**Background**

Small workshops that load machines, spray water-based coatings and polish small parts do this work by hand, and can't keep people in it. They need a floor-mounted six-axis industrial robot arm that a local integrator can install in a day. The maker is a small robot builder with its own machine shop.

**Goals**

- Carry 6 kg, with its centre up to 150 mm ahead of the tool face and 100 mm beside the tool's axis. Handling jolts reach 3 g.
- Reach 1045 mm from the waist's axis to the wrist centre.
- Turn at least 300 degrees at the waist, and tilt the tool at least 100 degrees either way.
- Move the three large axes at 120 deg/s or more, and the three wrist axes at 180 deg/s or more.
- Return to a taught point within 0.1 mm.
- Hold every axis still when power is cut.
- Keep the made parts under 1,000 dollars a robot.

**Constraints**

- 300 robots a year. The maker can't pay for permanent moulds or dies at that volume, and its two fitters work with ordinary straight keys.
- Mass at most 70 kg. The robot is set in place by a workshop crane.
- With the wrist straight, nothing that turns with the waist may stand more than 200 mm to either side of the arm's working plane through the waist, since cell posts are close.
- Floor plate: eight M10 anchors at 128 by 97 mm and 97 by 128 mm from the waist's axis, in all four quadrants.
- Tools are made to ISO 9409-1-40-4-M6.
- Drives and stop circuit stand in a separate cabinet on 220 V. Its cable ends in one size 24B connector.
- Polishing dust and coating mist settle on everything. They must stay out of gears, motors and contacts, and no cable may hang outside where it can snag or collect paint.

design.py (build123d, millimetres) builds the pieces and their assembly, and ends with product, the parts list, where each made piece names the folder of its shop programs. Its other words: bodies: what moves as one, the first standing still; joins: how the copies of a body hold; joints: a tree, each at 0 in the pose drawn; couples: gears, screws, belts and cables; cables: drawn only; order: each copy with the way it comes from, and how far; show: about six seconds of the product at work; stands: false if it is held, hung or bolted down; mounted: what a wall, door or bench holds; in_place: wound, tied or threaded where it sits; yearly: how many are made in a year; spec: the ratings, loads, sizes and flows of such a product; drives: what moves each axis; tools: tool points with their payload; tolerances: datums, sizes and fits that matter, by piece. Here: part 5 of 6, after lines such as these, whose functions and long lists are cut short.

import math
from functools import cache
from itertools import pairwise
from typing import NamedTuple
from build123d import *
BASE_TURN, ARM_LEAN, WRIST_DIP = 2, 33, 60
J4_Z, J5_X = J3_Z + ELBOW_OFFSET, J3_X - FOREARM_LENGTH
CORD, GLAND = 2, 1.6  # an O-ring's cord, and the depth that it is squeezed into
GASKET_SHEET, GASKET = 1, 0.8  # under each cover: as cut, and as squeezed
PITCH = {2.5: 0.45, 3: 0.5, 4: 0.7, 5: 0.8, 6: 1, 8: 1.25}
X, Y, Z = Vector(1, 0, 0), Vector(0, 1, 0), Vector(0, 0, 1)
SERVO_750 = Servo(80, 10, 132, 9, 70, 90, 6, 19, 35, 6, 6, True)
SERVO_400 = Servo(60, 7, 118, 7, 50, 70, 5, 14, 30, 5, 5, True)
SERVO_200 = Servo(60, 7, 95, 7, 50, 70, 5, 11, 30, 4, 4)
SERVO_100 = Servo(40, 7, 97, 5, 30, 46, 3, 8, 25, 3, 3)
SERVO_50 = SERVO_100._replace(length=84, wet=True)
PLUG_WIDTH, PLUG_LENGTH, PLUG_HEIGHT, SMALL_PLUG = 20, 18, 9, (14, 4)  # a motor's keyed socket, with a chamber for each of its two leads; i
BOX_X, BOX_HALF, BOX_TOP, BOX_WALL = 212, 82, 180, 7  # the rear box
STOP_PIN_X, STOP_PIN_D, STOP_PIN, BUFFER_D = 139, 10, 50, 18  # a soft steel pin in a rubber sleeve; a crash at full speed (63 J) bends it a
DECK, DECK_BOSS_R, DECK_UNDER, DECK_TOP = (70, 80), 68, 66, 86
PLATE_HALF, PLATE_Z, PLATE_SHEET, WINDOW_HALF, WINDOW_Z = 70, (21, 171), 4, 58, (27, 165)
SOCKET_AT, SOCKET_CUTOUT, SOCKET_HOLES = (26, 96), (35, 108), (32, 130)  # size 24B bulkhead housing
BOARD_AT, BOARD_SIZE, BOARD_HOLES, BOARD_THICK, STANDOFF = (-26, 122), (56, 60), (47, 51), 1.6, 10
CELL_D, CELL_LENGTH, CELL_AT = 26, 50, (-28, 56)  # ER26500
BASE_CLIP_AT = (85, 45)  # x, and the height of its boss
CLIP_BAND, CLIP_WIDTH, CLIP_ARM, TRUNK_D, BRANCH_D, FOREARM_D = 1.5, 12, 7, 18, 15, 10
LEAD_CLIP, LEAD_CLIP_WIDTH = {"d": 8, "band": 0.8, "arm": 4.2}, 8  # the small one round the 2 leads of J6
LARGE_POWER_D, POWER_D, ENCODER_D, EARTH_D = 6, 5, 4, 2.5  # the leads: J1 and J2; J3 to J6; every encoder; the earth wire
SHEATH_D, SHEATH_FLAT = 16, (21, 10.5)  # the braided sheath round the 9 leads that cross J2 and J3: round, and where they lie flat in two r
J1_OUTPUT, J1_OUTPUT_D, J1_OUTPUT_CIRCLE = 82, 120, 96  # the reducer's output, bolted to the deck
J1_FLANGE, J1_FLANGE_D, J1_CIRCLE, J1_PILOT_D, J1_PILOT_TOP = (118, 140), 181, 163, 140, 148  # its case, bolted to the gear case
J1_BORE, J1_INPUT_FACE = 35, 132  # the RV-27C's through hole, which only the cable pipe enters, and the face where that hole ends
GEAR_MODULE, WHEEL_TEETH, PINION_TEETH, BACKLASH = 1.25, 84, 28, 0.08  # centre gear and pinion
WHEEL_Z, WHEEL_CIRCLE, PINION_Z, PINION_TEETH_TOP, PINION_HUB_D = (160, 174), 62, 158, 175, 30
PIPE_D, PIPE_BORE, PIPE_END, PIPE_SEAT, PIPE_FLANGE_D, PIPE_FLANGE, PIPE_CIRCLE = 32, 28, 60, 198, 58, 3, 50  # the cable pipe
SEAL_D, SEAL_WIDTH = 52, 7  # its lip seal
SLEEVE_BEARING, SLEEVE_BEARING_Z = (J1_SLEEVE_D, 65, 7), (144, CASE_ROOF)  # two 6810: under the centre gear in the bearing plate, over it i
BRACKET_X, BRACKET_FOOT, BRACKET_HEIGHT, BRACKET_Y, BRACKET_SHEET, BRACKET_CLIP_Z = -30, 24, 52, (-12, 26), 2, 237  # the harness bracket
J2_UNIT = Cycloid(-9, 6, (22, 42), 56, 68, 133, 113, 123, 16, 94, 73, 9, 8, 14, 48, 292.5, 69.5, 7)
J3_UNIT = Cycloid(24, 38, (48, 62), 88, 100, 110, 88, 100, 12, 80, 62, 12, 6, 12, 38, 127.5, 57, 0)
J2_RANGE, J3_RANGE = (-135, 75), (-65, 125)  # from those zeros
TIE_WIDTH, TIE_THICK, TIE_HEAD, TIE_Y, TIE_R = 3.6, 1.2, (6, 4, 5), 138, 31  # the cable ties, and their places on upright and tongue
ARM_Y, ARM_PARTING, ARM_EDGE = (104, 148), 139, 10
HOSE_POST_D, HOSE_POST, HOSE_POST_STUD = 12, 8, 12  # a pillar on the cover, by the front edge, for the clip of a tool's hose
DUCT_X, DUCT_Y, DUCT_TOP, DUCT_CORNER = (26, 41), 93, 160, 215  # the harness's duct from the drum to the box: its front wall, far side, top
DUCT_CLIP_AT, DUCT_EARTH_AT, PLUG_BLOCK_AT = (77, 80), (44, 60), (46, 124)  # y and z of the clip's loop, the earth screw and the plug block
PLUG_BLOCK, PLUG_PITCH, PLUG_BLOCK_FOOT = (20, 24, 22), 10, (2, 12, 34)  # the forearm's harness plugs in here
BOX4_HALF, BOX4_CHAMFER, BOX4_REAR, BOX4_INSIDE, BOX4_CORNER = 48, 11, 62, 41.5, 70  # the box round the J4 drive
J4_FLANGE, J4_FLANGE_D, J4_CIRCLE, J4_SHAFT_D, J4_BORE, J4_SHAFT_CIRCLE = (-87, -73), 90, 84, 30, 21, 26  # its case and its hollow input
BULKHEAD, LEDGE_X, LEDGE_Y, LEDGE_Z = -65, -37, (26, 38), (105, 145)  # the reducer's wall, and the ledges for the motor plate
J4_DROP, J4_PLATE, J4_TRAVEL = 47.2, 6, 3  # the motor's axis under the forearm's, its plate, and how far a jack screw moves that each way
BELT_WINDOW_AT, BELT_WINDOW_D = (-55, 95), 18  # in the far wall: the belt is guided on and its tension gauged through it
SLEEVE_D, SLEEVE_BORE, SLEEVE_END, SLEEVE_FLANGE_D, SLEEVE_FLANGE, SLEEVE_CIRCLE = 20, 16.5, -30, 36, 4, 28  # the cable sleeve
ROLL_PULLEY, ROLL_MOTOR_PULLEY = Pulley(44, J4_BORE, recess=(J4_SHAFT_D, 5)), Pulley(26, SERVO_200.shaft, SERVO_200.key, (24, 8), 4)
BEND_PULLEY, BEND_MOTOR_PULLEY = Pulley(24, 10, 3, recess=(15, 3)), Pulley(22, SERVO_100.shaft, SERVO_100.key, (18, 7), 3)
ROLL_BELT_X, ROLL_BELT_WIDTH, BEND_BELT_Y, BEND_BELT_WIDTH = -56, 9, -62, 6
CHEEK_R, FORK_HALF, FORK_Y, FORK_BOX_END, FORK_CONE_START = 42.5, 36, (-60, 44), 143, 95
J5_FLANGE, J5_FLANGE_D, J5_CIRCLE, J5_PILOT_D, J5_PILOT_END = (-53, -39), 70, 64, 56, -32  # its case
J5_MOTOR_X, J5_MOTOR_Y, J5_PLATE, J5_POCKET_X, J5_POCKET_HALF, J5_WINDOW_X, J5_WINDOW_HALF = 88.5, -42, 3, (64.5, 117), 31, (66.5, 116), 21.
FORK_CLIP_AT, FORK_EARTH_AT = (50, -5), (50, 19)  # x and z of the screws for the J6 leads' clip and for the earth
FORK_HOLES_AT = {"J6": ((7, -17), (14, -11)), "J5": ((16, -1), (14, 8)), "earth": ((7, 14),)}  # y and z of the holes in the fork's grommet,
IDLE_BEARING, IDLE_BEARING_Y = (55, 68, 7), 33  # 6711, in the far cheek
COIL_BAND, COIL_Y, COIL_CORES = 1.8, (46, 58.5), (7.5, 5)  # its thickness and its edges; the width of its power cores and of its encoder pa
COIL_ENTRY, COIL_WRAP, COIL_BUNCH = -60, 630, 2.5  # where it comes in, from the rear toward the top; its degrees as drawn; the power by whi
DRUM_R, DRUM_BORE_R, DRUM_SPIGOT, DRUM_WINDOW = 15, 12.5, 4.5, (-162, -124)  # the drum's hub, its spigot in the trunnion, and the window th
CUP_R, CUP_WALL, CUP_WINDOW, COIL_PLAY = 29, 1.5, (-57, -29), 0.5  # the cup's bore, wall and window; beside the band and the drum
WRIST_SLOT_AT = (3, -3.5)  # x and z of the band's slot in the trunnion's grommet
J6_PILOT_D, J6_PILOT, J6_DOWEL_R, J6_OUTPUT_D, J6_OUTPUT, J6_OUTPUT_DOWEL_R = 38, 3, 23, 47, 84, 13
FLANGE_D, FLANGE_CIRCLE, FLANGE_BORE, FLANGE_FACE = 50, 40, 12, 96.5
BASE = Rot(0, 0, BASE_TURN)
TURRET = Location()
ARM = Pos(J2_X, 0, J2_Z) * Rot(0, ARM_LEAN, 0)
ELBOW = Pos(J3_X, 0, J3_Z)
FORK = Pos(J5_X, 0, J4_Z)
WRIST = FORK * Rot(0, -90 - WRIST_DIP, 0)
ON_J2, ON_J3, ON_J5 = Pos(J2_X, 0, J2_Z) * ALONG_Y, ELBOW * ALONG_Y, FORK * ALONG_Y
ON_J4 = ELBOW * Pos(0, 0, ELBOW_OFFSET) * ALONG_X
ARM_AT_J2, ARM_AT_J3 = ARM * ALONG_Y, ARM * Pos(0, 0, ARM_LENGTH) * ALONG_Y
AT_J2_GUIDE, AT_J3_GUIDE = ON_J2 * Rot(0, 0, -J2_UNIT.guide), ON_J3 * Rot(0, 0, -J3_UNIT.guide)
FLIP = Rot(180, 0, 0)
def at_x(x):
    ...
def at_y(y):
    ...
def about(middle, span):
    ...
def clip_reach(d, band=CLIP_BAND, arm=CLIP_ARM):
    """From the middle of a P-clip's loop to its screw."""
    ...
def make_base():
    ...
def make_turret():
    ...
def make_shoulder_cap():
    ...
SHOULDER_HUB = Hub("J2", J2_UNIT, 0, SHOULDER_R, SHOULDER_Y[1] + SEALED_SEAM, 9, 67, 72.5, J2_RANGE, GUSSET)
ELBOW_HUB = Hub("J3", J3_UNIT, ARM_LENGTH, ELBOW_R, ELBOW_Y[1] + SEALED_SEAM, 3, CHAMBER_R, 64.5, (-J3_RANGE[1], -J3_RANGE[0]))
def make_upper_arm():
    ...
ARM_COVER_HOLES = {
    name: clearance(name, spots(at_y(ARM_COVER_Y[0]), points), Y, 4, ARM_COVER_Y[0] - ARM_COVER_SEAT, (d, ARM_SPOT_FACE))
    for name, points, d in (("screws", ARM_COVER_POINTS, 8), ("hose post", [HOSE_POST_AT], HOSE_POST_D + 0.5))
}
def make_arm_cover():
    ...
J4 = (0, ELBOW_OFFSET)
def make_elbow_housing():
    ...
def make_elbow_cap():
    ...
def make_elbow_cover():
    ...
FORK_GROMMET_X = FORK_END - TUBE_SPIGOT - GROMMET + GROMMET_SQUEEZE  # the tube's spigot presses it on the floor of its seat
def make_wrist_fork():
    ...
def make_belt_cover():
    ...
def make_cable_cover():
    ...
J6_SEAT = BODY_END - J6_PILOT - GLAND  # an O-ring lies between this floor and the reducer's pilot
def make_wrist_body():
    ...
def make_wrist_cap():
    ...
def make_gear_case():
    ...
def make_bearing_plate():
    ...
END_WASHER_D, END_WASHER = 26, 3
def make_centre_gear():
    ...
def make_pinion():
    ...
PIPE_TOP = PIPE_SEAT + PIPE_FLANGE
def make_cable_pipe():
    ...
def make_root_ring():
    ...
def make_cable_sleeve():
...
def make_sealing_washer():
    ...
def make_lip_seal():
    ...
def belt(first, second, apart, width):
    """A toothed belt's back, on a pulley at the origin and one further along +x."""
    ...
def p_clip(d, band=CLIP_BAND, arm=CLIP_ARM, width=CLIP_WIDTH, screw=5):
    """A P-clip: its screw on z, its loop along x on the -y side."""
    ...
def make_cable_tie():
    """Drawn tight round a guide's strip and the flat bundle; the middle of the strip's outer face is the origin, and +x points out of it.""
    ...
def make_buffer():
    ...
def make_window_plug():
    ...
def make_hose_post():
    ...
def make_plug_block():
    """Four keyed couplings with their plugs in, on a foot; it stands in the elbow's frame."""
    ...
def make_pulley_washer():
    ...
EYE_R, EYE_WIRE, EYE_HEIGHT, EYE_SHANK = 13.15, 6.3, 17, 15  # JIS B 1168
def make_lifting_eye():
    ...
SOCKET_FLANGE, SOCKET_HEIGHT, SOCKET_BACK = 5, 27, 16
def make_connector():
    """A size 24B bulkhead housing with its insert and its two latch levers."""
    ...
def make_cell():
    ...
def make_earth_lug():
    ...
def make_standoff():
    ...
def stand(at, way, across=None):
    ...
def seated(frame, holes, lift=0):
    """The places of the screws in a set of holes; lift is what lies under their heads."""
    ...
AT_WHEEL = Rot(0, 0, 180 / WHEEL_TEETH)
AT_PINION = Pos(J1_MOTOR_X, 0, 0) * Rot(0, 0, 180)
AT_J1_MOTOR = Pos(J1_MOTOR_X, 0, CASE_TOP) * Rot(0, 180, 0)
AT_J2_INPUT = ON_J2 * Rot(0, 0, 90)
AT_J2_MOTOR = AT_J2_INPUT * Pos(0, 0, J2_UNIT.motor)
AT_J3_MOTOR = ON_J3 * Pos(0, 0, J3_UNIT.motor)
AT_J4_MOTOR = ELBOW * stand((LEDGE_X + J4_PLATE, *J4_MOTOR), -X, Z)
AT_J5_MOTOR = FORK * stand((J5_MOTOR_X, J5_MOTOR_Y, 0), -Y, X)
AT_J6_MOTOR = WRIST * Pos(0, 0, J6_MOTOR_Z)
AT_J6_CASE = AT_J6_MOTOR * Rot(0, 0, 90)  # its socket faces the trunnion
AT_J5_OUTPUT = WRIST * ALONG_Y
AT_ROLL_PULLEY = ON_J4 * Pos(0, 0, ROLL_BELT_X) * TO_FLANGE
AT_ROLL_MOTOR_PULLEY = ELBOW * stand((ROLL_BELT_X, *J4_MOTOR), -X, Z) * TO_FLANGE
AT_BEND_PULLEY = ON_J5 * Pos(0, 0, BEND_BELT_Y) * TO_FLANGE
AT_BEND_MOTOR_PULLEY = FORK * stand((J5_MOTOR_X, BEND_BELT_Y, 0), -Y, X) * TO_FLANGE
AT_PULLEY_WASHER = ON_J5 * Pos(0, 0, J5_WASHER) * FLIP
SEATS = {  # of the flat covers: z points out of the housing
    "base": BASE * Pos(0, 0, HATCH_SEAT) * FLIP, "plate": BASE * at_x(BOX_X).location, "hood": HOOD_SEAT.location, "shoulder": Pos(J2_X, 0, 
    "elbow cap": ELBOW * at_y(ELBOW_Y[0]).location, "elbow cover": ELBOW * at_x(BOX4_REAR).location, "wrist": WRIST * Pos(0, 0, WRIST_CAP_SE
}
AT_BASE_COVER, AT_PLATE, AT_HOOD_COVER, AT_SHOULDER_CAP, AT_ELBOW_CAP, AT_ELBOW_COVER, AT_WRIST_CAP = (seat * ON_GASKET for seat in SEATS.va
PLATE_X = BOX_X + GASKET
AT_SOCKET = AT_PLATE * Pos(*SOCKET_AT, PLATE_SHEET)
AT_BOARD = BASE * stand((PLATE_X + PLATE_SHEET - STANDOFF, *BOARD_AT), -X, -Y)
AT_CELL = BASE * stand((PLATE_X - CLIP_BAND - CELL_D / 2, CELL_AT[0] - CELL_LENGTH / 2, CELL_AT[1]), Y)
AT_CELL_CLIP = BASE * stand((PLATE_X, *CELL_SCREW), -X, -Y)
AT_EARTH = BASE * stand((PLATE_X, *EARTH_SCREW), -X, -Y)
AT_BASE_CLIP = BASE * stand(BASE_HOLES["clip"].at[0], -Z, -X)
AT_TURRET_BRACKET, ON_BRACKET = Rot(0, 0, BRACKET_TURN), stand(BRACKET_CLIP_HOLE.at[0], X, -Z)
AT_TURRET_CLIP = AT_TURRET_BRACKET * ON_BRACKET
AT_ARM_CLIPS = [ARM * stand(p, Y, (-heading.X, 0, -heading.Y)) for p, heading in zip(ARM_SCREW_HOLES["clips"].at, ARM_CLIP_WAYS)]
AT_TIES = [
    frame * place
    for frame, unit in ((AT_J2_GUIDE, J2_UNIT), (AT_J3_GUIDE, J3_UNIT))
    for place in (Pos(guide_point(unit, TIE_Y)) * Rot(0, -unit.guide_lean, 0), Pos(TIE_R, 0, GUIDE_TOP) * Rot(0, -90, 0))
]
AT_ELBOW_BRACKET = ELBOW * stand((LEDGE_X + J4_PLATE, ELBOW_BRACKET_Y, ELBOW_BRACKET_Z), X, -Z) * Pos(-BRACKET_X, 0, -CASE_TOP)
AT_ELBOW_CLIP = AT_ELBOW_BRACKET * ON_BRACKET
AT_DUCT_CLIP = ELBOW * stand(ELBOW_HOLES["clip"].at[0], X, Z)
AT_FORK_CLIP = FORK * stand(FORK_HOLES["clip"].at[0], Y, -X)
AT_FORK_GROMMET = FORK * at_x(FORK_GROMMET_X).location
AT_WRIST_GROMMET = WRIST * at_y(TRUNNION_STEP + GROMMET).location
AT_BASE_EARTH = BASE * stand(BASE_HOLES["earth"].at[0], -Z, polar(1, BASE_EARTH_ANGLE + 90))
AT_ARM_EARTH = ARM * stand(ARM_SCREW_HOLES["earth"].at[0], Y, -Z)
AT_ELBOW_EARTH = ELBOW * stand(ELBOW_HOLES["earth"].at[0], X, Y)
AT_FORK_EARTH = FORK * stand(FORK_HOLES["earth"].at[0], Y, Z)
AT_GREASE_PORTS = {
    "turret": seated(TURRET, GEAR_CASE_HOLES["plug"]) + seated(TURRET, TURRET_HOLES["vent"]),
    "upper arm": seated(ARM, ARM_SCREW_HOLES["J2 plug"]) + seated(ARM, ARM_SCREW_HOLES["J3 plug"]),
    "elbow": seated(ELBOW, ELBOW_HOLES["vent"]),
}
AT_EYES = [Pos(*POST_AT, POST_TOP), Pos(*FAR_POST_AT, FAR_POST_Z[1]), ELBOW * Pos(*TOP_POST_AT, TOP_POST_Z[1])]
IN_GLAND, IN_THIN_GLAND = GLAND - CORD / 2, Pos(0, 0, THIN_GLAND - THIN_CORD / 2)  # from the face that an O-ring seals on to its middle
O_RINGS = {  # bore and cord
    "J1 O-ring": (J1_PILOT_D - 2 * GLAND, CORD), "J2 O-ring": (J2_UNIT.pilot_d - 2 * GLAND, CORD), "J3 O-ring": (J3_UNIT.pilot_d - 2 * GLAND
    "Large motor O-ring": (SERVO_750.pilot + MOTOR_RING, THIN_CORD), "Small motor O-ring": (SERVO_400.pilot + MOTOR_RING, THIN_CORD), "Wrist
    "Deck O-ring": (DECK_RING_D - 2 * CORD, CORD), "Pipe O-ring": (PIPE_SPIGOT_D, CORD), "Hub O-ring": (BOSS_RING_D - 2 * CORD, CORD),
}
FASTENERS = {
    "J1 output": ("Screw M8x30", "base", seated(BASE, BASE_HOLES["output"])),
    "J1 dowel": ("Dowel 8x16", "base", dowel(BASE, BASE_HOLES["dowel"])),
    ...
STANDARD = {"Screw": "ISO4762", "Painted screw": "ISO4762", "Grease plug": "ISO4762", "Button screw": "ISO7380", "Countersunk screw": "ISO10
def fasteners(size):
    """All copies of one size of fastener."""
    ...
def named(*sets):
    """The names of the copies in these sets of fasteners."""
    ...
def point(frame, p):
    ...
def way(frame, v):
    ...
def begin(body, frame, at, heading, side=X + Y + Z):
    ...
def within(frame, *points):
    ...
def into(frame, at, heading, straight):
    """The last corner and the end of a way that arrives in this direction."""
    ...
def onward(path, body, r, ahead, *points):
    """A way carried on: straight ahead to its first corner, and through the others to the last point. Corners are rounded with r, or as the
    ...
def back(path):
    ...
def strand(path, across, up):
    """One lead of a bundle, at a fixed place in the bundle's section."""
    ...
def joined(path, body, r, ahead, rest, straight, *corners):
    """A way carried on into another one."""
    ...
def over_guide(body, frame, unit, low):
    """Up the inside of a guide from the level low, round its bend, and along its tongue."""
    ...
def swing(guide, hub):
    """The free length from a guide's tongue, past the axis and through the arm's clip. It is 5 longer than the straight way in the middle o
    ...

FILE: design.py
def coil():
    """The band's turns round J5, from the cup's wall to the drum's hub. The joint winds it to 805 degrees and lets it out to 575, and it has about 30 more each way."""
    inner, outer = DRUM_R + COIL_BAND / 2, CUP_R - COIL_BAND / 2
    at = lambda t: X.rotate(Axis.Y, COIL_WRAP * t - COIL_ENTRY) * (inner + (outer - inner) * (1 - t**COIL_BUNCH) ** 2) + Y * sum(COIL_Y) / 2
    return [s for k in range(15) for s in begin(("forearm", "wrist")[k > 7], FORK, at(k / 14), at(k / 14 + 1e-4) - at(k / 14), Y)]


def chamber(servo, lead, face):
    """Where a motor's power lead (0) or encoder lead (1) meets its socket, and its direction there; face is the socket's side: X, Z or -Z."""
    xs, zs = socket_room(servo)
    return Vector(sum(xs) / 2 + face.X * (xs[1] - xs[0]) / 2, about(0, PLUG_WIDTH / 2)[lead], sum(zs) / 2 + face.Z * (zs[1] - zs[0]) / 2), -face


def through_clip(frame, d, straight, **sizes):
    """The last corner before a P-clip, and the far end of its loop."""
    return into(frame, (CLIP_WIDTH / 2, -clip_reach(d, **sizes), d / 2 + sizes.get("band", CLIP_BAND)), X, straight + CLIP_WIDTH)


# The ways of the bundles
SOCKET_X = PLATE_X + PLATE_SHEET - SOCKET_BACK
TRUNK_Z, TRUNK_OFF, BRANCH_Y = BASE_CLIP_AT[1] - CLIP_BAND - TRUNK_D / 2, BRACKET_X + CLIP_BAND + TRUNK_D / 2, ARM_Y[1] + CLIP_BAND + BRANCH_D / 2
TRUNK = onward(begin("base", BASE, (SOCKET_X, SOCKET_AT[0], 130), -X, Z), "base", 28, 38, *within(BASE, (SOCKET_X - 38, 0, TRUNK_Z), (0, 0, TRUNK_Z), (0, 0, DECK_UNDER)))
TRUNK = onward(TRUNK, "turret", 34, PIPE_TOP - DECK_UNDER - 6, *into(AT_TURRET_BRACKET, (TRUNK_OFF, 0, BRACKET_CLIP_Z + CLIP_WIDTH / 2), Z, CLIP_WIDTH + 10))
J2_GUIDE, J3_GUIDE = over_guide("turret", AT_J2_GUIDE, J2_UNIT, 84), over_guide("elbow", AT_J3_GUIDE, J3_UNIT, 104)
J2_SWING, J3_SWING = swing(J2_GUIDE, SHOULDER_HUB), swing(J3_GUIDE, ELBOW_HUB)
IN_HOOD = back(onward(back(J2_GUIDE[:1]), "turret", 28, 17, *within(TURRET, (-80, 52, 325), (-54, 34, 308), (-1, -17, 274), (-1, -17, 260)))[4:])
IN_DRUM = onward(back(J3_GUIDE[:1]), "elbow", 24, 22, *within(ELBOW, (-5, 79, 54.5), (2, 79, 53.5)))
IN_DUCT = onward(IN_DRUM[-1:], "elbow", 24, DUCT_X[1] + CLIP_BAND + BRANCH_D / 2 - 2, *through_clip(AT_DUCT_CLIP, BRANCH_D, 2))[1:]
TO_FORK = begin("elbow", AT_ELBOW_CLIP, (-CLIP_WIDTH / 2, -clip_reach(FOREARM_D), FOREARM_D / 2 + CLIP_BAND), X, -Y)
TO_FORK = onward(onward(TO_FORK, "elbow", 50, CLIP_WIDTH + 8, *into(ELBOW, (SLEEVE_END - 2, *J4), -X, 10)), "forearm", 50, 170)
LEAD_Y, LEAD_Z = FORK_Y[1] + LEAD_CLIP["band"] + LEAD_CLIP["d"] / 2, FORK_CLIP_AT[1] - clip_reach(**LEAD_CLIP)
IN_FORK_CLIP = onward(begin("forearm", FORK, (FORK_CLIP_AT[0] + LEAD_CLIP_WIDTH / 2, LEAD_Y, LEAD_Z), -X, Y), "forearm", 0, LEAD_CLIP_WIDTH)
WRIST_COIL = onward(coil(), "wrist", 5.5, 4.25, *into(WRIST, (-5.1, sum(COIL_Y) / 2, WRIST_SLOT_AT[1]), X, 4.25))
WRIST_COIL = onward(WRIST_COIL, "wrist", 8, WRIST_SLOT_AT[0] + 5.1, point(WRIST, (WRIST_SLOT_AT[0], socket_room(SERVO_50)[0][1], WRIST_SLOT_AT[1])))

# The places of a motor's power and encoder leads, and of the earth wire, in the sections of the bundles
IN_TRUNK = {
    "J1": ((5, -4.1), (7.5, 0.2)), "J2": ((-0.5, -6.5), (-5.3, -5.3)),
    "J3": ((-6.5, 2.6), (-7.3, -1.8)), "J4": ((-0.8, 1.9), (-2.9, -2.1)), "J5": ((-3.1, 6.3), (5.9, 4.7)), "J6": ((1.9, 6.8), (3.7, 1.3)), "earth": ((0.7, -1.6),),
}
IN_BRANCH = {"J3": ((2.6, 4.5), (-1.8, 5.4)), "J4": ((0.2, -0.1), (-4.9, 2.8)), "J5": ((5.2, 0.2), (-1.4, -5.5)), "J6": ((2.9, -4.3), (-4.7, -3.2)), "earth": ((-3.6, -0.2),)}

IN_GUIDE = {"J3": ((2.25, 7.5), (-2.25, 7.25)), "J4": ((2.25, -2.5), (-2.25, 3.25)), "J5": ((2.25, 2.5), (-2.25, -7.25)), "J6": ((2.25, -7.5), (-2.25, -3.25)), "earth": ((-2.25, 0),)}
IN_FOREARM = {"J5": ((-2.6, -1.6), (-2, 2.9)), "J6": ((2.6, -1.6), (2, 2.9)), "earth": ((0, -4.3),)}
IN_LEAD_CLIP, IN_COIL = (-ENCODER_D / 2, POWER_D / 2), (-COIL_CORES[1] / 2, COIL_CORES[0] / 2)
TO_ARM = ((TRUNK, IN_TRUNK), (IN_HOOD, IN_BRANCH), (J2_GUIDE, IN_GUIDE), (J2_SWING, IN_BRANCH))
TO_ELBOW = ((back(J3_SWING), IN_BRANCH), (back(J3_GUIDE) + IN_DRUM[1:], IN_GUIDE), (IN_DUCT, IN_BRANCH))


def laid(lengths, name, lead=0):
    """One lead along the lengths of a bundle, each with its own section."""
    return [s for path, section in lengths for s in strand(path, *section[name][lead])]


def coupling(joint, lead, side):
    """A place on the plug block's far face (side 0) or near face (side 1)."""
    return Vector(about(DUCT_X[1] + PLUG_BLOCK[0] / 2, PLUG_PITCH)[joint == "J6"], PLUG_BLOCK_AT[0] - side * PLUG_BLOCK[1], about(PLUG_BLOCK_AT[1], PLUG_PITCH)[lead])


def through_fork(path, name, lead=0):
    """On along the tube, where J4 twists the leads, and through a hole of the fork's grommet."""
    return onward(path, "forearm", 60, 60 if name == "J6" else 10, *into(FORK, (FORK_GROMMET_X, *FORK_HOLES_AT[name][lead]), -X, 26))


def motor_leads(lead):
    """The power leads (0) or the encoder leads (1): each is a piece from the connector to its motor or to the plug block, or from there on."""
    trunk, branch = {joint: laid(TO_ARM[:1], joint, lead) for joint in ("J1", "J2")}, {joint: laid(TO_ARM + TO_ELBOW, joint, lead) for joint in ("J3", "J4", "J5", "J6")}
    ways = {
        "J1": onward(trunk["J1"], "turret", 26, 12 - 2 * lead, *into(AT_J1_MOTOR, *chamber(SERVO_750, lead, Z), 14)),
        "J2": onward(trunk["J2"], "turret", 30, 18 - 9 * lead, *into(AT_J2_MOTOR, *chamber(SERVO_750, 1 - lead, Z), 54 - 12 * lead)),
        "J3": onward(branch["J3"], "elbow", 22, 17 - 6 * lead, *within(ELBOW, (52 - 5 * lead, 25, 107 - 4 * lead), (52 - 6 * lead, 33, 50), (50 - 6 * lead, 4, 32)), *into(AT_J3_MOTOR, *chamber(SERVO_400, lead, Z), 20)),
        "J4": onward(branch["J4"], "elbow", 25, 22 - 10 * lead, *into(AT_J4_MOTOR, *chamber(SERVO_200, lead, -Z), 27 - 10 * lead)),
    }
    for joint in ("J6", "J5"):
        ways[joint] = onward(branch[joint], "elbow", 24 + 5 * lead, coupling(joint, lead, 0).Z - DUCT_CLIP_AT[1] - CLIP_WIDTH / 2, *into(ELBOW, coupling(joint, lead, 0), -Y, 6))
        forearm = strand(TO_FORK, *IN_FOREARM[joint][lead])
        ways[f"{joint} forearm"] = through_fork(joined(begin("elbow", ELBOW, coupling(joint, lead, 1), -Y), "elbow", 20, 21, forearm, 6), joint, lead)
    clipped, y = strand(IN_FORK_CLIP, IN_LEAD_CLIP[lead], 0), LEAD_Y + IN_LEAD_CLIP[lead]
    ways["J5 forearm"] = onward(ways["J5 forearm"], "forearm", 24, 8, *into(AT_J5_MOTOR, *chamber(SERVO_100, lead, X), 8))
    ways["J6 forearm"] = joined(ways["J6 forearm"], "forearm", 22, 20 - 5 * lead, clipped, 6, *within(FORK, (105 + 5 * lead, y, -24), (84, y, -24)))
    ways["J6 band"] = clipped[-1:] + strand(WRIST_COIL, IN_COIL[lead], 0)
    size = lambda name: COIL_BAND if name == "J6 band" else ENCODER_D if lead else LARGE_POWER_D if name in trunk else POWER_D
    return {f"{name} {('power', 'encoder')[lead]}": (size(name), path) for name, path in ways.items()}


BOARD_INLET, BOARD_OUTLET = (14, -20), (-14, 0)  # the cell's socket and the encoders' socket on the board
LUG_END, TO_LUG = (0, 11, 1), (0, -1, -0.3)  # where a wire meets its lug, and its direction there
from_lug = lambda body, frame: back(begin(body, frame, LUG_END, TO_LUG))
from_socket = lambda y, z: begin("base", BASE, (SOCKET_X, SOCKET_AT[0] + y, z), -X)
EARTH_WIRES = {
    "plate": joined(from_socket(4, 112), "base", 10, 14, begin("base", AT_EARTH, LUG_END, (0, -1, -1.5)), 18),
    "base": onward(from_socket(10, 76), "base", 20, 24, *within(BASE, (140, 50, 34)), *into(AT_BASE_EARTH, LUG_END, (0, -1, -0.9), 37)),
    "arm": onward(laid(TO_ARM, "earth"), "upper arm", 14, 20, point(ARM, (23, ARM_Y[1] + EARTH_D / 2, 183)), *into(AT_ARM_EARTH, LUG_END, TO_LUG, 6)),
    "elbow": onward(joined(from_lug("upper arm", AT_ARM_EARTH), "upper arm", 14, 6, laid(TO_ELBOW, "earth"), 20, point(ARM, (23, ARM_Y[1] + EARTH_D / 2, 244))), "elbow", 10, 5, *within(ELBOW, (61, 72, 99), (62, 56, 91)), *into(AT_ELBOW_EARTH, LUG_END, (0, -1, -1), 16)),
    "fork": through_fork(joined(from_lug("elbow", AT_ELBOW_EARTH), "elbow", 10, 8, strand(TO_FORK, *IN_FOREARM["earth"][0]), 8, *within(ELBOW, (42.5, 42, 102), (42.5, 26, 110), (42.5, 4, 114))), "earth"),
}
EARTH_WIRES["fork"] = onward(EARTH_WIRES["fork"], "forearm", 14, 10, *within(FORK, (128, 16, 20), (110, 48, 24), (80, 48, 24)), *into(AT_FORK_EARTH, LUG_END, TO_LUG, 6))
LEADS = {
    **motor_leads(0),
    **motor_leads(1),
    **{f"{name} earth": (EARTH_D, path) for name, path in EARTH_WIRES.items()},
    "J2 sheath": (SHEATH_D, J2_SWING),
    "J3 sheath": (SHEATH_D, J3_SWING),
    "cell": (2, onward(begin("base", AT_CELL, (0, 0, 0), -Z), "base", 9, 11, *within(BASE, (184, -62, 84)), *into(AT_BOARD, (*BOARD_INLET, BOARD_THICK), -Z, 22))),
    "backup": (5, joined(begin("base", AT_BOARD, (*BOARD_OUTLET, BOARD_THICK), Z), "base", 18, 25, back(from_socket(-4, 90)), 21)),
}


# ================================================================ assembly
if __name__ == "__main__":
    large_motor, large_shaft = servo_case(SERVO_750), servo_shaft(SERVO_750)
    eye, trunk_clip, branch_clip, standoff, motor_ring = make_lifting_eye(), p_clip(TRUNK_D), p_clip(BRANCH_D), make_standoff(), o_ring(*O_RINGS["Large motor O-ring"])
    lug, bracket, washer, tie, hub_ring = make_earth_lug(), make_harness_bracket(), make_sealing_washer(), make_cable_tie(), o_ring(*O_RINGS["Hub O-ring"])
    inner_ring, outer_ring = bearing_ring(SLEEVE_BEARING, False), bearing_ring(SLEEVE_BEARING, True)
    assembly = Compound(children=[
        BASE * make_base(),  # Base-1
        SEATS["base"] * make_base_gasket(),  # Base gasket-1
        AT_BASE_COVER * make_base_cover(),  # Base cover-1
        SEATS["plate"] * make_plate_gasket(),  # Plate gasket-1
        AT_PLATE * make_connector_plate(),  # Connector plate-1
        AT_SOCKET * make_connector(),  # Connector-1
        AT_BOARD * make_battery_board(),  # Battery board-1
        *[place * FLIP * standoff for place in seated(AT_PLATE, CONNECTOR_PLATE_HOLES["standoffs"])],  # Standoff
        AT_CELL * make_cell(),  # Lithium cell-1
        AT_CELL_CLIP * p_clip(CELL_D),  # Cell clip-1
        *[place * lug for place in (AT_EARTH, AT_BASE_EARTH, AT_ARM_EARTH, AT_ELBOW_EARTH, AT_FORK_EARTH)],  # Earth lug
        BASE * Pos(STOP_PIN_X, 0, BOX_TOP) * make_buffer(),  # Stop buffer-1
        Pos(0, 0, DECK_UNDER) * make_lip_seal(),  # Lip seal-1
        *[place * trunk_clip for place in (AT_BASE_CLIP, AT_TURRET_CLIP)],  # Trunk clip
        Pos(0, 0, J1_OUTPUT - IN_GLAND) * o_ring(*O_RINGS["Deck O-ring"]),  # Deck O-ring-1
        BASE * make_j1_reducer_output(),  # J1 reducer output-1
        TURRET * make_j1_reducer_case(),  # J1 reducer case-1
        AT_WHEEL * make_j1_reducer_input(),  # J1 reducer input-1
        Pos(0, 0, J1_SEAL_Z) * o_ring(*O_RINGS["J1 O-ring"]),  # J1 O-ring-1
        AT_WHEEL * make_centre_gear(),  # Centre gear-1
        *[Pos(0, 0, z) * inner_ring for z in SLEEVE_BEARING_Z],  # Sleeve bearing inner ring
        *[Pos(0, 0, z) * outer_ring for z in SLEEVE_BEARING_Z],  # Sleeve bearing outer ring
        TURRET * make_bearing_plate(),  # Bearing plate-1
        TURRET * make_gear_case(),  # Gear case-1
        *[place * large_motor for place in (AT_J1_MOTOR, AT_J2_MOTOR)],  # Motor 750 W
        *[place * large_shaft for place in (AT_J1_MOTOR, AT_J2_MOTOR)],  # Motor shaft 750 W
        *[place * IN_THIN_GLAND * motor_ring for place in (AT_J1_MOTOR, AT_J2_MOTOR)],  # Large motor O-ring
        AT_PINION * make_pinion(),  # Pinion-1
        AT_PINION * Pos(0, 0, PINION_Z - END_WASHER) * make_end_washer(),  # End washer-1
        TURRET * make_cable_pipe(),  # Cable pipe-1
        Pos(0, 0, PIPE_SEAT - IN_GLAND) * o_ring(*O_RINGS["Pipe O-ring"]),  # Pipe O-ring-1
        *[place * washer for places in AT_GREASE_PORTS.values() for place in places],  # Sealing washer
        *[place * bracket for place in (AT_TURRET_BRACKET, AT_ELBOW_BRACKET)],  # Harness bracket
        TURRET * make_turret(),  # Turret-1
        *[place * eye for place in AT_EYES],  # Lifting eye
        SEATS["hood"] * make_hood_gasket(),  # Hood gasket-1
        AT_HOOD_COVER * make_hood_cover(),  # Hood cover-1
        SEATS["shoulder"] * make_shoulder_gasket(),  # Shoulder gasket-1
        AT_SHOULDER_CAP * make_shoulder_cap(),  # Shoulder cap-1
        AT_J2_GUIDE * cycloid_case(J2_UNIT),  # J2 reducer case-1
        ARM_AT_J2 * cycloid_output(J2_UNIT, SERVO_750),  # J2 reducer output-1
        AT_J2_INPUT * cycloid_input(J2_UNIT, SERVO_750),  # J2 reducer input-1
        ON_J2 * Pos(0, 0, J2_UNIT.flange[0] - 5) * o_ring(*O_RINGS["J2 O-ring"]),  # J2 O-ring-1
        ARM * make_upper_arm(),  # Upper arm-1
        *[place * Pos(0, 0, unit.output + IN_GLAND) * hub_ring for place, unit in ((ON_J2, J2_UNIT), (ON_J3, J3_UNIT))],  # Hub O-ring
        AT_J2_GUIDE * make_shoulder_guide(),  # Shoulder guide-1
        AT_J3_GUIDE * make_elbow_guide(),  # Elbow guide-1
        *[place * tie for place in AT_TIES],  # Cable tie
        ARM * at_y(ARM_Y[1] + GASKET_SHEET).location * make_arm_gasket(),  # Arm gasket-1
        ARM * make_arm_cover(),  # Arm cover-1
        seated(ARM, ARM_COVER_HOLES["hose post"])[0] * make_hose_post(),  # Hose post-1
        *[place * branch_clip for place in (*AT_ARM_CLIPS, AT_DUCT_CLIP)],  # Arm clip
        ELBOW * make_elbow_housing(),  # Elbow housing-1
        ELBOW * make_plug_block(),  # Plug block-1
        ELBOW * stand((BELT_WINDOW_AT[0], BOX4_HALF, BELT_WINDOW_AT[1]), Y) * make_window_plug(),  # Window plug-1
        SEATS["elbow cap"] * make_elbow_cap_gasket(),  # Elbow cap gasket-1
        SEATS["elbow cover"] * make_elbow_cover_gasket(),  # Elbow cover gasket-1
        AT_ELBOW_CAP * make_elbow_cap(),  # Elbow cap-1
        AT_ELBOW_COVER * make_elbow_cover(),  # Elbow cover-1
        AT_J3_GUIDE * cycloid_case(J3_UNIT),  # J3 reducer case-1
        ARM_AT_J3 * cycloid_output(J3_UNIT, SERVO_400),  # J3 reducer output-1
        ON_J3 * cycloid_input(J3_UNIT, SERVO_400),  # J3 reducer input-1
        ON_J3 * Pos(0, 0, J3_UNIT.flange[0] - 5) * o_ring(*O_RINGS["J3 O-ring"]),  # J3 O-ring-1
        AT_J3_MOTOR * servo_case(SERVO_400),  # Motor 400 W-1
        AT_J3_MOTOR * servo_shaft(SERVO_400),  # Motor shaft 400 W-1
        AT_J3_MOTOR * IN_THIN_GLAND * o_ring(*O_RINGS["Small motor O-ring"]),  # Small motor O-ring-1
        ON_J4 * make_j4_reducer_case(),  # J4 reducer case-1
        ON_J4 * make_j4_reducer_output(),  # J4 reducer output-1
        ON_J4 * make_j4_reducer_input(),  # J4 reducer input-1
        AT_ROLL_PULLEY * make_roll_pulley(),  # Roll pulley-1
        AT_ROLL_MOTOR_PULLEY * make_roll_motor_pulley(),  # Roll motor pulley-1
        ELBOW * stand((ROLL_BELT_X, *J4), X, -Z) * belt(ROLL_PULLEY, ROLL_MOTOR_PULLEY, J4_DROP, ROLL_BELT_WIDTH),  # Roll belt-1
        ELBOW * at_x(LEDGE_X).location * make_roll_motor_plate(),  # Roll motor plate-1
        AT_ELBOW_CLIP * p_clip(FOREARM_D),  # Elbow clip-1
        AT_J4_MOTOR * servo_case(SERVO_200),  # Motor 200 W-1
        AT_J4_MOTOR * servo_shaft(SERVO_200),  # Motor shaft 200 W-1
        ON_J4 * make_root_ring(),  # Root ring-1
        ON_J4 * make_cable_sleeve(),  # Cable sleeve-1
        ON_J4 * make_forearm_tube(),  # Forearm tube-1
        FORK * make_wrist_fork(),  # Wrist fork-1
        AT_FORK_GROMMET * make_fork_grommet(),  # Fork grommet-1
        FORK * make_belt_gasket(),  # Belt gasket-1
        FORK * at_y(FORK_Y[1] + GASKET_SHEET).location * make_cable_gasket(),  # Cable gasket-1
        AT_FORK_CLIP * p_clip(**LEAD_CLIP, width=LEAD_CLIP_WIDTH, screw=3),  # Fork clip-1
        FORK * make_belt_cover(),  # Belt cover-1
        FORK * make_cable_cover(),  # Cable cover-1
        ON_J5 * make_j5_reducer_case(),  # J5 reducer case-1
        AT_J5_OUTPUT * make_j5_reducer_output(),  # J5 reducer output-1
        ON_J5 * make_j5_reducer_input(),  # J5 reducer input-1
        AT_BEND_PULLEY * make_bend_pulley(),  # Bend pulley-1
        AT_PULLEY_WASHER * make_pulley_washer(),  # Pulley washer-1
        AT_BEND_MOTOR_PULLEY * make_bend_motor_pulley(),  # Bend motor pulley-1
        ON_J5 * Pos(0, 0, BEND_BELT_Y) * belt(BEND_PULLEY, BEND_MOTOR_PULLEY, J5_MOTOR_X, BEND_BELT_WIDTH),  # Bend belt-1
        FORK * at_y(J5_MOTOR_Y).location * make_bend_motor_plate(),  # Bend motor plate-1
        AT_J5_MOTOR * servo_case(SERVO_100),  # Motor 100 W-1
        AT_J5_MOTOR * servo_shaft(SERVO_100),  # Motor shaft 100 W-1
        AT_J5_OUTPUT * make_trunnion(),  # Trunnion-1
        AT_WRIST_GROMMET * make_wrist_grommet(),  # Wrist grommet-1
        AT_J5_OUTPUT * make_coil_drum(),  # Coil drum-1
        ON_J5 * make_coil_cup(),  # Coil cup-1
        ON_J5 * Pos(0, 0, IDLE_BEARING_Y) * bearing_ring(IDLE_BEARING, False),  # Idle bearing inner ring-1
        ON_J5 * Pos(0, 0, IDLE_BEARING_Y) * bearing_ring(IDLE_BEARING, True),  # Idle bearing outer ring-1
        WRIST * make_wrist_body(),  # Wrist body-1
        SEATS["wrist"] * make_wrist_gasket(),  # Wrist gasket-1
        AT_WRIST_CAP * make_wrist_cap(),  # Wrist cap-1
        AT_J6_CASE * servo_case(SERVO_50),  # Motor 50 W-1
        AT_J6_MOTOR * servo_shaft(SERVO_50),  # Motor shaft 50 W-1
        AT_J6_MOTOR * IN_THIN_GLAND * o_ring(*O_RINGS["Wrist motor O-ring"]),  # Wrist motor O-ring-1
        WRIST * Pos(0, 0, J6_SEAT + CORD / 2) * o_ring(*O_RINGS["J6 O-ring"]),  # J6 O-ring-1
        WRIST * make_j6_reducer_case(),  # J6 reducer case-1
        WRIST * make_j6_reducer_output(),  # J6 reducer output-1
        WRIST * make_j6_reducer_input(),  # J6 reducer input-1
        WRIST * make_tool_flange(),  # Tool flange-1
        *fasteners("Screw M2.5x12"),  # Screw M2.5x12
        *fasteners("Screw M3x6"),  # Screw M3x6
        *fasteners("Screw M3x8"),  # Screw M3x8
        *fasteners("Screw M3x10"),  # Screw M3x10
        *fasteners("Screw M3x12"),  # Screw M3x12
        *fasteners("Screw M3x16"),  # Screw M3x16
        *fasteners("Screw M3x20"),  # Screw M3x20
        *fasteners("Screw M4x8"),  # Screw M4x8
        *fasteners("Screw M4x10"),  # Screw M4x10
        *fasteners("Screw M4x12"),  # Screw M4x12
        *fasteners("Screw M4x20"),  # Screw M4x20
        *fasteners("Screw M5x8"),  # Screw M5x8

        *fasteners("Screw M5x10"),  # Screw M5x10
        *fasteners("Screw M5x12"),  # Screw M5x12
        *fasteners("Screw M5x14"),  # Screw M5x14
        *fasteners("Screw M5x16"),  # Screw M5x16
        *fasteners("Screw M5x25"),  # Screw M5x25
        *fasteners("Screw M5x30"),  # Screw M5x30
        *fasteners("Screw M5x35"),  # Screw M5x35
        *fasteners("Screw M6x16"),  # Screw M6x16
        *fasteners("Screw M6x25"),  # Screw M6x25
        *fasteners("Screw M8x30"),  # Screw M8x30
        *fasteners("Screw M8x35"),  # Screw M8x35
        *fasteners("Button screw M4x8"),  # Button screw M4x8
        *fasteners("Button screw M4x10"),  # Button screw M4x10
        *fasteners("Button screw M4x12"),  # Button screw M4x12
        *fasteners("Countersunk screw M3x8"),  # Countersunk screw M3x8
        *fasteners("Countersunk screw M4x10"),  # Countersunk screw M4x10
        *fasteners("Dowel 3x8"),  # Dowel 3x8
        *fasteners("Dowel 4x10"),  # Dowel 4x10
        *fasteners("Dowel 6x16"),  # Dowel 6x16
        *fasteners("Dowel 8x16"),  # Dowel 8x16
        *fasteners("Dowel 10x50"),  # Dowel 10x50
        *fasteners("Grease plug M8x10"),  # Grease plug M8x10
        *fasteners("Nut M5"),  # Nut M5
        *fasteners("Painted screw M4x16"),  # Painted screw M4x16
        *fasteners("Set screw M3x5"),  # Set screw M3x5
        *fasteners("Set screw M4x6"),  # Set screw M4x6
        *fasteners("Set screw M5x12"),  # Set screw M5x12
        *fasteners("Set screw M8x6"),  # Set screw M8x6
        *fasteners("Set screw M8x8"),  # Set screw M8x8
    ])


# ================================================================ the product
GREEN = "#6ad32a paint"
CAST = "aluminium A356"  # the foundry heat treats the links to T6 before they are machined
BAR, SHEET_ALUMINIUM, ACETAL, NYLON, RUBBER = "aluminium 6061-T6", "aluminium 5052-H32", "acetal (POM)", "PA12", "rubber NBR"
SHEET_STEEL, BAR_STEEL, GEAR_STEEL = "mild steel S235", "steel C45", "case-hardening steel 16MnCr5"
J1_RATIO, J2_RATIO, J3_RATIO, J4_RATIO, J5_RATIO, J6_RATIO = 36.57, 126, 119, 50, 80, 80


def threads(*sets):
    return [{"male": False, "d": h.d, "pitch": PITCH[h.d], "from": tuple(p - h.out * h.recess[1]), "to": tuple(p - h.out * h.depth)} for h in sets for p in h.at]


def made(material, finish, *names):
    return {name: {"folder": name.lower().replace(" ", "_"), "material": material, "finish": finish} for name in names}


def bought(name, finish, material, grams, *tapped_holes):
    return {"bought": name, "finish": finish, "material": material, "grams": grams, **({"threads": threads(*tapped_holes)} if tapped_holes else {})}


def reducer(joint, name, grams, finish="steel", **tapped_holes):
    return {f"{joint} reducer {part}": bought(name, finish if part == "case" else "steel", "steel", g, *tapped_holes.get(part, [])) for part, g in zip(("case", "output", "input"), grams)}


def motor(watts, servo, torque, grams):
    name = f"AC servo motor {watts} W 220 V, {torque} N m, 3000 rpm rated, 5000 at most, {servo.side} frame, {servo.length} long, with {'oil seal, ' * servo.wet}24 V brake, 17-bit absolute encoder and keyed shaft"
    return {f"Motor {watts} W": bought(name, "black paint", "aluminium", grams[0]), f"Motor shaft {watts} W": bought(name, "steel", "steel", grams[1], servo_end_hole(servo))}


def stud(d, length):
    return {"threads": [{"male": True, "d": d, "pitch": PITCH[d], "from": (0, 0, 0), "to": (0, 0, -length)}]}


def one(*names):
    return [name if name[-2] == "-" else f"{name}-1" for name in names]


def unit(joint):
    return one(*[f"{joint} reducer {part}" for part in ("case", "output", "input")])


def put(names, origin=None, travel=0):
    step = {"put": names if isinstance(names, list) else [names] if names[0] == "@" else one(names)}
    return {**step, "from": tuple(origin), "travel": travel} if origin else step


def screw(*sets):
    """The step that drives these sets of fasteners, each along its own axis."""
    size, _, places = FASTENERS[sets[0]]
    return put(named(*sets), way(places[0], Z), float(size.partition("x")[2] or 6) + 4)


def beside_tube(key):
    """The screws of a forearm flange are brought in beside the tube, from above and from below. The fork's are driven through the root flange's holes."""
    copies = list(zip(named(key), FASTENERS[key][2]))
    return [{"put": [name for name, place in copies if (place.position.Z - J4_Z) * side > 0], "path": [tuple(way(copies[0][1], Z) * 20), (0, 0, 60 * side)]} for side in (1, -1)]


def group(name, *steps):
    return {"group": name, "steps": list(steps)}


def hinge(name, on, moves, frame, axis, limits=None):
    return {"name": name, "type": "hinge", "on": on, "moves": moves, "at": tuple(frame.position), "axis": tuple(axis), **({"range": limits} if limits else {})}


def drive(joint, watts, copy, rated, peak, speed):
    return {"joint": joint, "by": [f"Motor {watts} W-{copy}", f"Motor shaft {watts} W-{copy}"], "rated": rated, "peak": peak, "speed": speed, "brake": True}


def geared(follows, joint, number, ratio):
    return {"follows": follows, "drive": joint, "ratio": ratio, "between": one(f"{number} reducer input", f"{number} reducer output"), "unit": True}


TOOL, REAR = way(WRIST, Z), way(BASE, X)
LINKS = {
    "base": one("Base"),
    "turret": one("Turret", "J1 reducer case", "J1 O-ring", "Sleeve bearing outer ring", "Sleeve bearing outer ring-2", "Bearing plate", "Gear case", "Motor 750 W", "Motor 750 W-2", "Large motor O-ring", "Large motor O-ring-2", "Cable pipe", "Harness bracket", "Trunk clip-2", "Lifting eye", "Lifting eye-2", "Hood gasket", "Hood cover", "Shoulder gasket", "Shoulder cap", "J2 reducer case", "J2 O-ring", "Pipe O-ring", "Sealing washer", "Sealing washer-2", "Shoulder guide", "Cable tie", "Cable tie-2"),
    "upper arm": one("Upper arm", "J2 reducer output", "J3 reducer output", "Arm gasket", "Arm cover", "Hose post", "Arm clip", "Arm clip-2", "Hub O-ring", "Hub O-ring-2", "Sealing washer-3", "Sealing washer-4", "Earth lug-3"),
    "elbow": one("Elbow housing", "Elbow cap gasket", "Elbow cap", "Elbow cover gasket", "Elbow cover", "Window plug", "J3 reducer case", "J3 O-ring", "Motor 400 W", "Small motor O-ring", "J4 reducer case", "Roll belt", "Roll motor plate", "Motor 200 W", "Sealing washer-5", "Harness bracket-2", "Elbow clip", "Arm clip-3", "Plug block", "Earth lug-4", "Elbow guide", "Cable tie-3", "Cable tie-4", "Lifting eye-3"),
    "forearm": one("Forearm tube", "J4 reducer output", "Root ring", "Cable sleeve", "Wrist fork", "Fork grommet", "Belt gasket", "Belt cover", "Cable gasket", "Cable cover", "J5 reducer case", "Bend belt", "Bend motor plate", "Motor 100 W", "Idle bearing outer ring", "Fork clip", "Earth lug-5", "Coil cup"),
    "wrist": one("Wrist body", "J5 reducer output", "Trunnion", "Idle bearing inner ring", "Wrist grommet", "Wrist gasket", "Wrist cap", "J6 reducer case", "Motor 50 W", "Wrist motor O-ring", "J6 O-ring", "Coil drum"),
    "flange": one("Tool flange", "J6 reducer output"),
    "waist input": one("J1 reducer input", "Centre gear", "Sleeve bearing inner ring", "Sleeve bearing inner ring-2"),
    "waist rotor": one("Motor shaft 750 W", "Pinion", "End washer"),
    "shoulder rotor": one("Motor shaft 750 W-2", "J2 reducer input"),
    "elbow rotor": one("Motor shaft 400 W", "J3 reducer input"),
    "roll input": one("J4 reducer input", "Roll pulley"),
    "roll rotor": one("Motor shaft 200 W", "Roll motor pulley"),
    "bend input": one("J5 reducer input", "Bend pulley", "Pulley washer"),
    "bend rotor": one("Motor shaft 100 W", "Bend motor pulley"),
    "flange rotor": one("Motor shaft 50 W", "J6 reducer input"),
}
PINS = {  # what each set of dowels is pressed into; in the reducers they slide, so that no press loads a bearing
    "J1 dowel": "Base", "stop pin": "Base", "gear case dowel": "Turret", "arm dowels": "Upper arm", "J4 dowel": "Root ring", "root dowel": "Root ring", "fork dowel": "Wrist fork",
    "J5 dowel": "Wrist body", "nose dowel": "Wrist body", "J6 dowel": "Tool flange",
}

product = {
    "name": "Six-axis industrial robot arm, 6 kg, 1 m",
    "yearly": 300,
    "pieces": {
        **made(CAST, GREEN, "Base", "Turret", "Shoulder cap", "Upper arm", "Arm cover", "Elbow housing", "Elbow cap", "Elbow cover", "Forearm tube", "Wrist fork", "Belt cover", "Cable cover", "Wrist body"),
        **made(CAST, "aluminium", "Gear case", "Bearing plate"),
        **made(BAR, GREEN, "Wrist cap"),
        **made(BAR, "aluminium", "Root ring", "Trunnion", "Roll pulley", "Roll motor pulley", "Bend pulley", "Bend motor pulley"),
        **made(SHEET_ALUMINIUM, GREEN, "Hood cover"),
        **made(SHEET_STEEL, GREEN, "Base cover", "Connector plate"),
        **made(SHEET_STEEL, "zinc steel", "Roll motor plate", "Bend motor plate", "Harness bracket", "Shoulder guide", "Elbow guide", "End washer"),
        **made(GEAR_STEEL, "steel", "Centre gear", "Pinion"),
        **made(BAR_STEEL, "blackened steel", "Cable pipe", "Tool flange"),
        **made(ACETAL, "white plastic", "Cable sleeve"),
        **made(NYLON, "white plastic", "Coil drum", "Coil cup"),
        **made(RUBBER, "black rubber", "Base gasket", "Plate gasket", "Hood gasket", "Shoulder gasket", "Arm gasket", "Elbow cap gasket", "Elbow cover gasket", "Belt gasket", "Cable gasket", "Wrist gasket", "Fork grommet", "Wrist grommet"),
        **made("FR4", "green", "Battery board"),
        **motor(750, SERVO_750, 2.39, (2650, 350)),
        **motor(400, SERVO_400, 1.27, (1430, 170)),
        **motor(200, SERVO_200, 0.64, (1050, 100)),
        **motor(100, SERVO_100, 0.32, (555, 45)),
        **motor(50, SERVO_50, 0.16, (470, 35)),
        **reducer("J1", f"hollow cycloidal reducer RV-27C, 36.57:1, 265 N m, {J1_BORE} mm through hole, with main bearings and a loose input gear", (3200, 4750, 550), output=[J1_UNIT_HOLES["output"]], input=[J1_UNIT_HOLES["input"]]),
        **reducer("J2", "cycloidal reducer RV-25N, 126:1, 245 N m, with main bearings", (1600, 2300, 140), output=[cycloid_output_holes(J2_UNIT)]),
        **reducer("J3", "cycloidal reducer of 110 mm, 119:1, 122 N m, with main bearings", (1100, 1950, 95), output=[cycloid_output_holes(J3_UNIT)]),
        **reducer("J4", "hollow strain wave reducer size 20, 50:1, 33 N m, with sealed crossed-roller bearing for 187 N m of tilt", (400, 760, 220), output=[J4_UNIT_HOLES["output"]], input=[J4_UNIT_HOLES["input"]]),
        **reducer("J5", "flat strain wave reducer size 20, 80:1, 24 N m, with sealed crossed-roller bearing", (270, 280, 100), output=[J5_UNIT_HOLES["output"]], input=[J5_UNIT_HOLES["input"]]),
        **reducer("J6", "strain wave reducer size 14, 80:1, 7.8 N m, with sealed crossed-roller bearing, its case notched for the zero pin", (220, 200, 50), GREEN, output=[J6_UNIT_HOLES["output"], J6_UNIT_HOLES["plug"]]),
        **{f"Sleeve bearing {part} ring": bought("ball bearing 6810, 50 x 65 x 7", "steel", "steel", 26) for part in ("inner", "outer")},
        **{f"Idle bearing {part} ring": bought("sealed ball bearing 6711-2RS, 55 x 68 x 7", "steel", "steel", 26) for part in ("inner", "outer")},
        **{name: {"bought": f"ORING {bore_d:g}x{cord:g}", "material": RUBBER} for name, (bore_d, cord) in O_RINGS.items()},
        "Sealing washer": bought("copper sealing washer DIN 7603 A 8 x 12 x 1", "copper", "copper", 0.5),
        "Lip seal": bought(f"radial shaft seal {PIPE_D} x {SEAL_D} x {SEAL_WIDTH}", "black rubber", "rubber NBR", 12),
        "Roll belt": bought("toothed belt 201-3M-9", "black rubber", "rubber CR", 4),
        "Bend belt": bought("toothed belt 246-3M-6", "black rubber", "rubber CR", 4),
        "Stop buffer": bought(f"rubber buffer sleeve {BUFFER_D} x {STOP_PIN_D}, 90 Shore A", GREEN, "rubber", 6),
        "Window plug": bought(f"rubber blanking plug for a hole of {BELT_WINDOW_D}", "black rubber", RUBBER, 3),
        "Hose post": {**bought(f"spacer pillar M4 male and female, {HOSE_POST_D} x {HOSE_POST}", GREEN, "steel", 7.5), **stud(4, HOSE_POST_STUD)},
        "Pulley washer": bought("large washer ISO 7093 M4", "zinc steel", "steel", 0.8),
        "Plug block": bought("block of four keyed, latching cable couplings, with mounting foot: two of 6 poles, 5 A 250 V, and two of 8 poles in metal shells that carry the screen", "black plastic", "PA6", 40),
        "Lifting eye": {**bought("lifting eye bolt M8, JIS B 1168, 80 kg", "zinc steel", "steel", 45), **stud(8, EYE_SHANK)},
        "Connector": bought("heavy-duty connector, size 24B bulkhead housing with latches, modular insert 16 A 400 V and signal", "black paint", "aluminium", 330),
        "Lithium cell": bought("primary lithium cell ER26500, 3.6 V 8.5 Ah, with leads and plug", "blue plastic", "steel", 55),
        "Cell clip": bought("cushioned P-clip 26 mm", "zinc steel", "steel", 12),
        "Trunk clip": bought(f"cushioned P-clip {TRUNK_D} mm", "zinc steel", "steel", 8),
        "Arm clip": bought(f"cushioned P-clip {BRANCH_D} mm", "zinc steel", "steel", 7),
        "Elbow clip": bought(f"cushioned P-clip {FOREARM_D} mm", "zinc steel", "steel", 5),
        "Fork clip": bought(f"nylon P-clip {LEAD_CLIP['d']} mm", "black plastic", "PA6", 0.6),
        "Cable tie": bought(f"cable tie 140 x {TIE_WIDTH}", "black plastic", "PA6", 0.45),
        "Earth lug": bought("ring terminal M5 for the earth wire", "tin", "copper", 1),
        "Standoff": {"bought": f"STANDOFF M3x{STANDOFF}"},
        **{size: {"bought": f"{STANDARD[size.rpartition(' ')[0]]} {size.rpartition(' ')[2]}", "finish": {"Painted": GREEN, "Dowel": "steel"}.get(size.split()[0], "blackened steel")} for size, _, _ in FASTENERS.values()},
    },
    "bodies": {link: copies + named(*[key for key, (_, body, _) in FASTENERS.items() if body == link]) for link, copies in LINKS.items()},
    # Screws, set screws and nuts go in with medium thread locker, the two M8 set screws with thread sealant, and the grease plugs dry; the earth lugs lie on bare metal
    "joins": [
        *[[pin, f"{host}-1", "press"] for key, host in PINS.items() for pin in named(key)],
        ["Stop buffer-1", *named("stop pin"), "press"],
        [*one("Window plug", "Elbow housing"), "press"],
        [*one("Wrist grommet", "Trunnion"), "press"],
        [*one("Fork grommet", "Wrist fork"), "press"],
        *[[f"Cable tie-{k}", f"{guide} guide-1", "tie"] for k, guide in enumerate(("Shoulder", "Shoulder", "Elbow", "Elbow"), 1)],
        *[[f"Standoff-{k}", "Connector plate-1", "press"] for k in (1, 2, 3, 4)],  # self-clinching, drawn without their serrated heads
        [*one("Lip seal", "Base"), "press"],
        # Each support bearing has its inner ring pressed. The outer rings slide: the J1 sleeve's between two shoulders, and the idle one freely, because the J5 reducer's own bearing locates that axis.
        *[[f"Sleeve bearing inner ring-{k}", "J1 reducer input-1", "press"] for k in (1, 2)],
        [*one("Idle bearing inner ring", "Trunnion"), "press"],
        [*one("Lithium cell", "Cell clip"), "clamp"],
    ],
    "joints": [
        hinge("waist", "base", "turret", Pos(0, 0, J1_FLANGE[0]), Z, [BASE_TURN - 165, BASE_TURN + 165]),
        hinge("shoulder", "turret", "upper arm", ON_J2 * Pos(0, 0, J2_UNIT.flange[1]), Y, [end - ARM_LEAN for end in J2_RANGE]),
        hinge("elbow", "upper arm", "elbow", ON_J3 * Pos(0, 0, J3_UNIT.flange[1]), Y, [end + ARM_LEAN for end in J3_RANGE]),
        hinge("roll", "elbow", "forearm", ON_J4 * Pos(0, 0, J4_FLANGE[0]), X, [-170, 170]),
        hinge("bend", "forearm", "wrist", FORK, Y, [WRIST_DIP - 115, WRIST_DIP + 115]),
        hinge("flange", "wrist", "flange", WRIST * Pos(0, 0, J6_OUTPUT - 5), TOOL, [-360, 360]),
        hinge("waist input", "turret", "waist input", Pos(0, 0, WHEEL_Z[0]), Z),
        hinge("waist rotor", "turret", "waist rotor", AT_J1_MOTOR, Z),
        hinge("shoulder rotor", "turret", "shoulder rotor", AT_J2_MOTOR, Y),
        hinge("elbow rotor", "elbow", "elbow rotor", AT_J3_MOTOR, Y),
        hinge("roll input", "elbow", "roll input", ON_J4 * Pos(0, 0, J4_FLANGE[1]), X),
        hinge("roll rotor", "elbow", "roll rotor", AT_J4_MOTOR, X),
        hinge("bend input", "forearm", "bend input", ON_J5 * Pos(0, 0, J5_FLANGE[0]), Y),
        hinge("bend rotor", "forearm", "bend rotor", AT_J5_MOTOR, Y),
        hinge("flange rotor", "wrist", "flange rotor", AT_J6_MOTOR, TOOL),
    ],
    # The strain wave reducer of J4 drives with its rigid ring, which adds one to the ratio. No reducer has its teeth or rollers drawn
    "couples": [
        geared("waist input", "waist", "J1", -J1_RATIO),
        {"follows": "waist rotor", "drive": "waist input", "ratio": -WHEEL_TEETH / PINION_TEETH, "between": one("Pinion", "Centre gear")},
        geared("shoulder rotor", "shoulder", "J2", J2_RATIO),
        geared("elbow rotor", "elbow", "J3", J3_RATIO),
        geared("roll input", "roll", "J4", J4_RATIO + 1),
        {"follows": "roll rotor", "drive": "roll input", "between": one("Roll motor pulley", "Roll pulley"), "belt": "Roll belt-1"},
        geared("bend input", "bend", "J5", -J5_RATIO),
        {"follows": "bend rotor", "drive": "bend input", "between": one("Bend motor pulley", "Bend pulley"), "belt": "Bend belt-1"},
        geared("flange rotor", "flange", "J6", -J6_RATIO),
    ],
    # Motor torque x ratio x 0.8 (cycloidal) or 0.7 (strain wave), or the reducer's own rating where that is lower.
    # At top speed the motors of J3, J4 and J5 run at 3200 to 3600 rpm, that of J6 at 4800, the others at 3000 or less.
    "drives": [
        drive("waist", 750, 1, 210, 620, 150),
        drive("shoulder", 750, 2, 240, 610, 140),
        drive("elbow", 400, 1, 120, 244, 160),
        drive("roll", 200, 1, 33, 73, 250),
        drive("bend", 100, 1, 19, 51, 220),
        drive("flange", 50, 1, 7.8, 23, 360),
    ],
    # The payload's centre may lie 150 ahead of the flange (16 N m on J5) and 100 beside its axis (5.9 N m on J6).
    "tools": [{"on": "Tool flange-1", "at": tuple(point(WRIST, Z * FLANGE_FACE)), "payload_kg": 6}],
    # The six drives, the 24 V supply and the stop circuit stand in the cabinet; all rails come in by the base's connector.
    # Rail                                 source                       load                                         lead
    # 3 x 0 to 220 V, 4.8 A, 15 A peak     drives 1 and 2               the 750 W motors of J1 and J2                power, 6 across: 4 x 1.0 mm2
    # 3 x 0 to 220 V, 2.8 A, 9 A peak      drive 3                      the 400 W motor of J3                        power, 5 across: 3 x 0.5 mm2 and earth 0.75
    # 3 x 0 to 220 V, 1.6 A, 5 A peak      drive 4                      the 200 W motor of J4                        the same
    # 3 x 0 to 220 V, 1.1 A, 3.5 A peak    drives 5 and 6               the 100 W motor of J5, the 50 W one of J6    the same, in two lengths that meet at the plug block
    # 24 V, 2.1 A in all                   brake output of each drive   its motor's brake, which holds without power 2 x 0.2 mm2 in that motor's power lead
    # 5 V, 0.1 A each, and RS-485 data     encoder input of each drive  its motor's encoder                          encoder, 4 across: 2 pairs of 0.14 mm2 under a screen
    # 3.6 V, 0.3 mA                        lithium cell, battery board  the six encoders' turn counters              cell lead; backup lead (12 x 0.14) to the connector's insert; a third pair in each encoder lead
    # Earth                                connector's earth contacts   plate, base, arm, elbow, fork                1.5 mm2 from lug to lug (0.04 ohm to the fork); turret and wrist by the earth cores of their motors
    # At the plug block a power lead takes 6 poles of 6. An encoder lead takes 6 of 8, and its screen goes on through the metal shells.
    # A power lead is six loose, finely stranded cores with thin ETFE walls for 600 V (1.0 mm2: 1.7 across; 0.75: 1.5; 0.5: 1.3; 0.2: 1.0) in a greased sleeve of 0.5 wall.
    # They fill 55 to 60% of it, and slide on each other where a joint twists or rolls them. Each moving length is gripped on both of its links, by a clip, a tie or a grommet that is smaller than it.
    # A braided sheath holds the leads together from the turret's clip to the arm's first, and from its second to the duct's; it is drawn on the free lengths only
    # The sleeves of the J6 leads end in the fork's clip. Their cores go on as the band, greased, each encoder pair under a screen of its own, and bend at 10 times their diameter or more.
    # The stop buttons of cabinet and pendant open two channels, which cut the drives' contactor and the brakes' 24 V.
    "cables": [
        {"d": d, "finish": "yellow plastic" if name.endswith("earth") else "black rubber", "through": [[s.body, tuple(s.at), tuple(s.way)] for s in path]}
        for name, (d, path) in LEADS.items()
    ],
    # The input gears of J2 and J3 go in on their motors' shafts, and not with the reducers that they are sold with
    # The two harnesses, which meet at the plug block, are laid from the open side of the arm with all axes bolted up, and come out the same way; the plugs go through the slots one by one.
    # The turret's bracket is clipped to the harness on the bench. The labyrinths are packed as their links go on, and J1 to J3 are greased last
    "order": [
        put("Base"),
        put("Lip seal", -Z, 80),
        screw("J1 dowel"),
        put("Deck O-ring", Z, 130),
        screw("J1 outlet"),
        screw("stop pin"), put("Stop buffer", Z, 35),
        group("waist motor", put(one("Motor 750 W", "Motor shaft 750 W")), put("Pinion", -Z, 40), put("End washer", -Z, 10), screw("pinion")),
        group(
            "input sleeve",
            put("J1 reducer input"), put("Centre gear", Z, 35), screw("centre gear"),
            put(one("Sleeve bearing inner ring-2", "Sleeve bearing outer ring-2"), Z, 15), put(one("Sleeve bearing inner ring", "Sleeve bearing outer ring"), -Z, 25),
        ),
        group("gear case", put("Gear case"), put("@input sleeve", -Z, 55), put("Bearing plate", -Z, 30), screw("bearing plate")),
        group(
            "waist",
            put(one("J1 reducer case", "J1 reducer output")), put("J1 O-ring", Z, 60),
            put("@gear case", Z, 60), screw("J1 case"), put("Pipe O-ring", Z, 10), put("Cable pipe", Z, 145), screw("pipe"), put("Sealing washer", Z, 10), screw("J1 inlet"),
            put("Large motor O-ring", Z, 15), put("@waist motor", Z, 55), screw("J1 motor"),
            group("turret", put("Turret"), screw("gear case dowel")), put("@turret", Z, 150), screw("gear case"),
        ),
        put("@waist", Z, 160), screw("J1 output"), put(one("Lifting eye", "Lifting eye-2"), Z, 20),
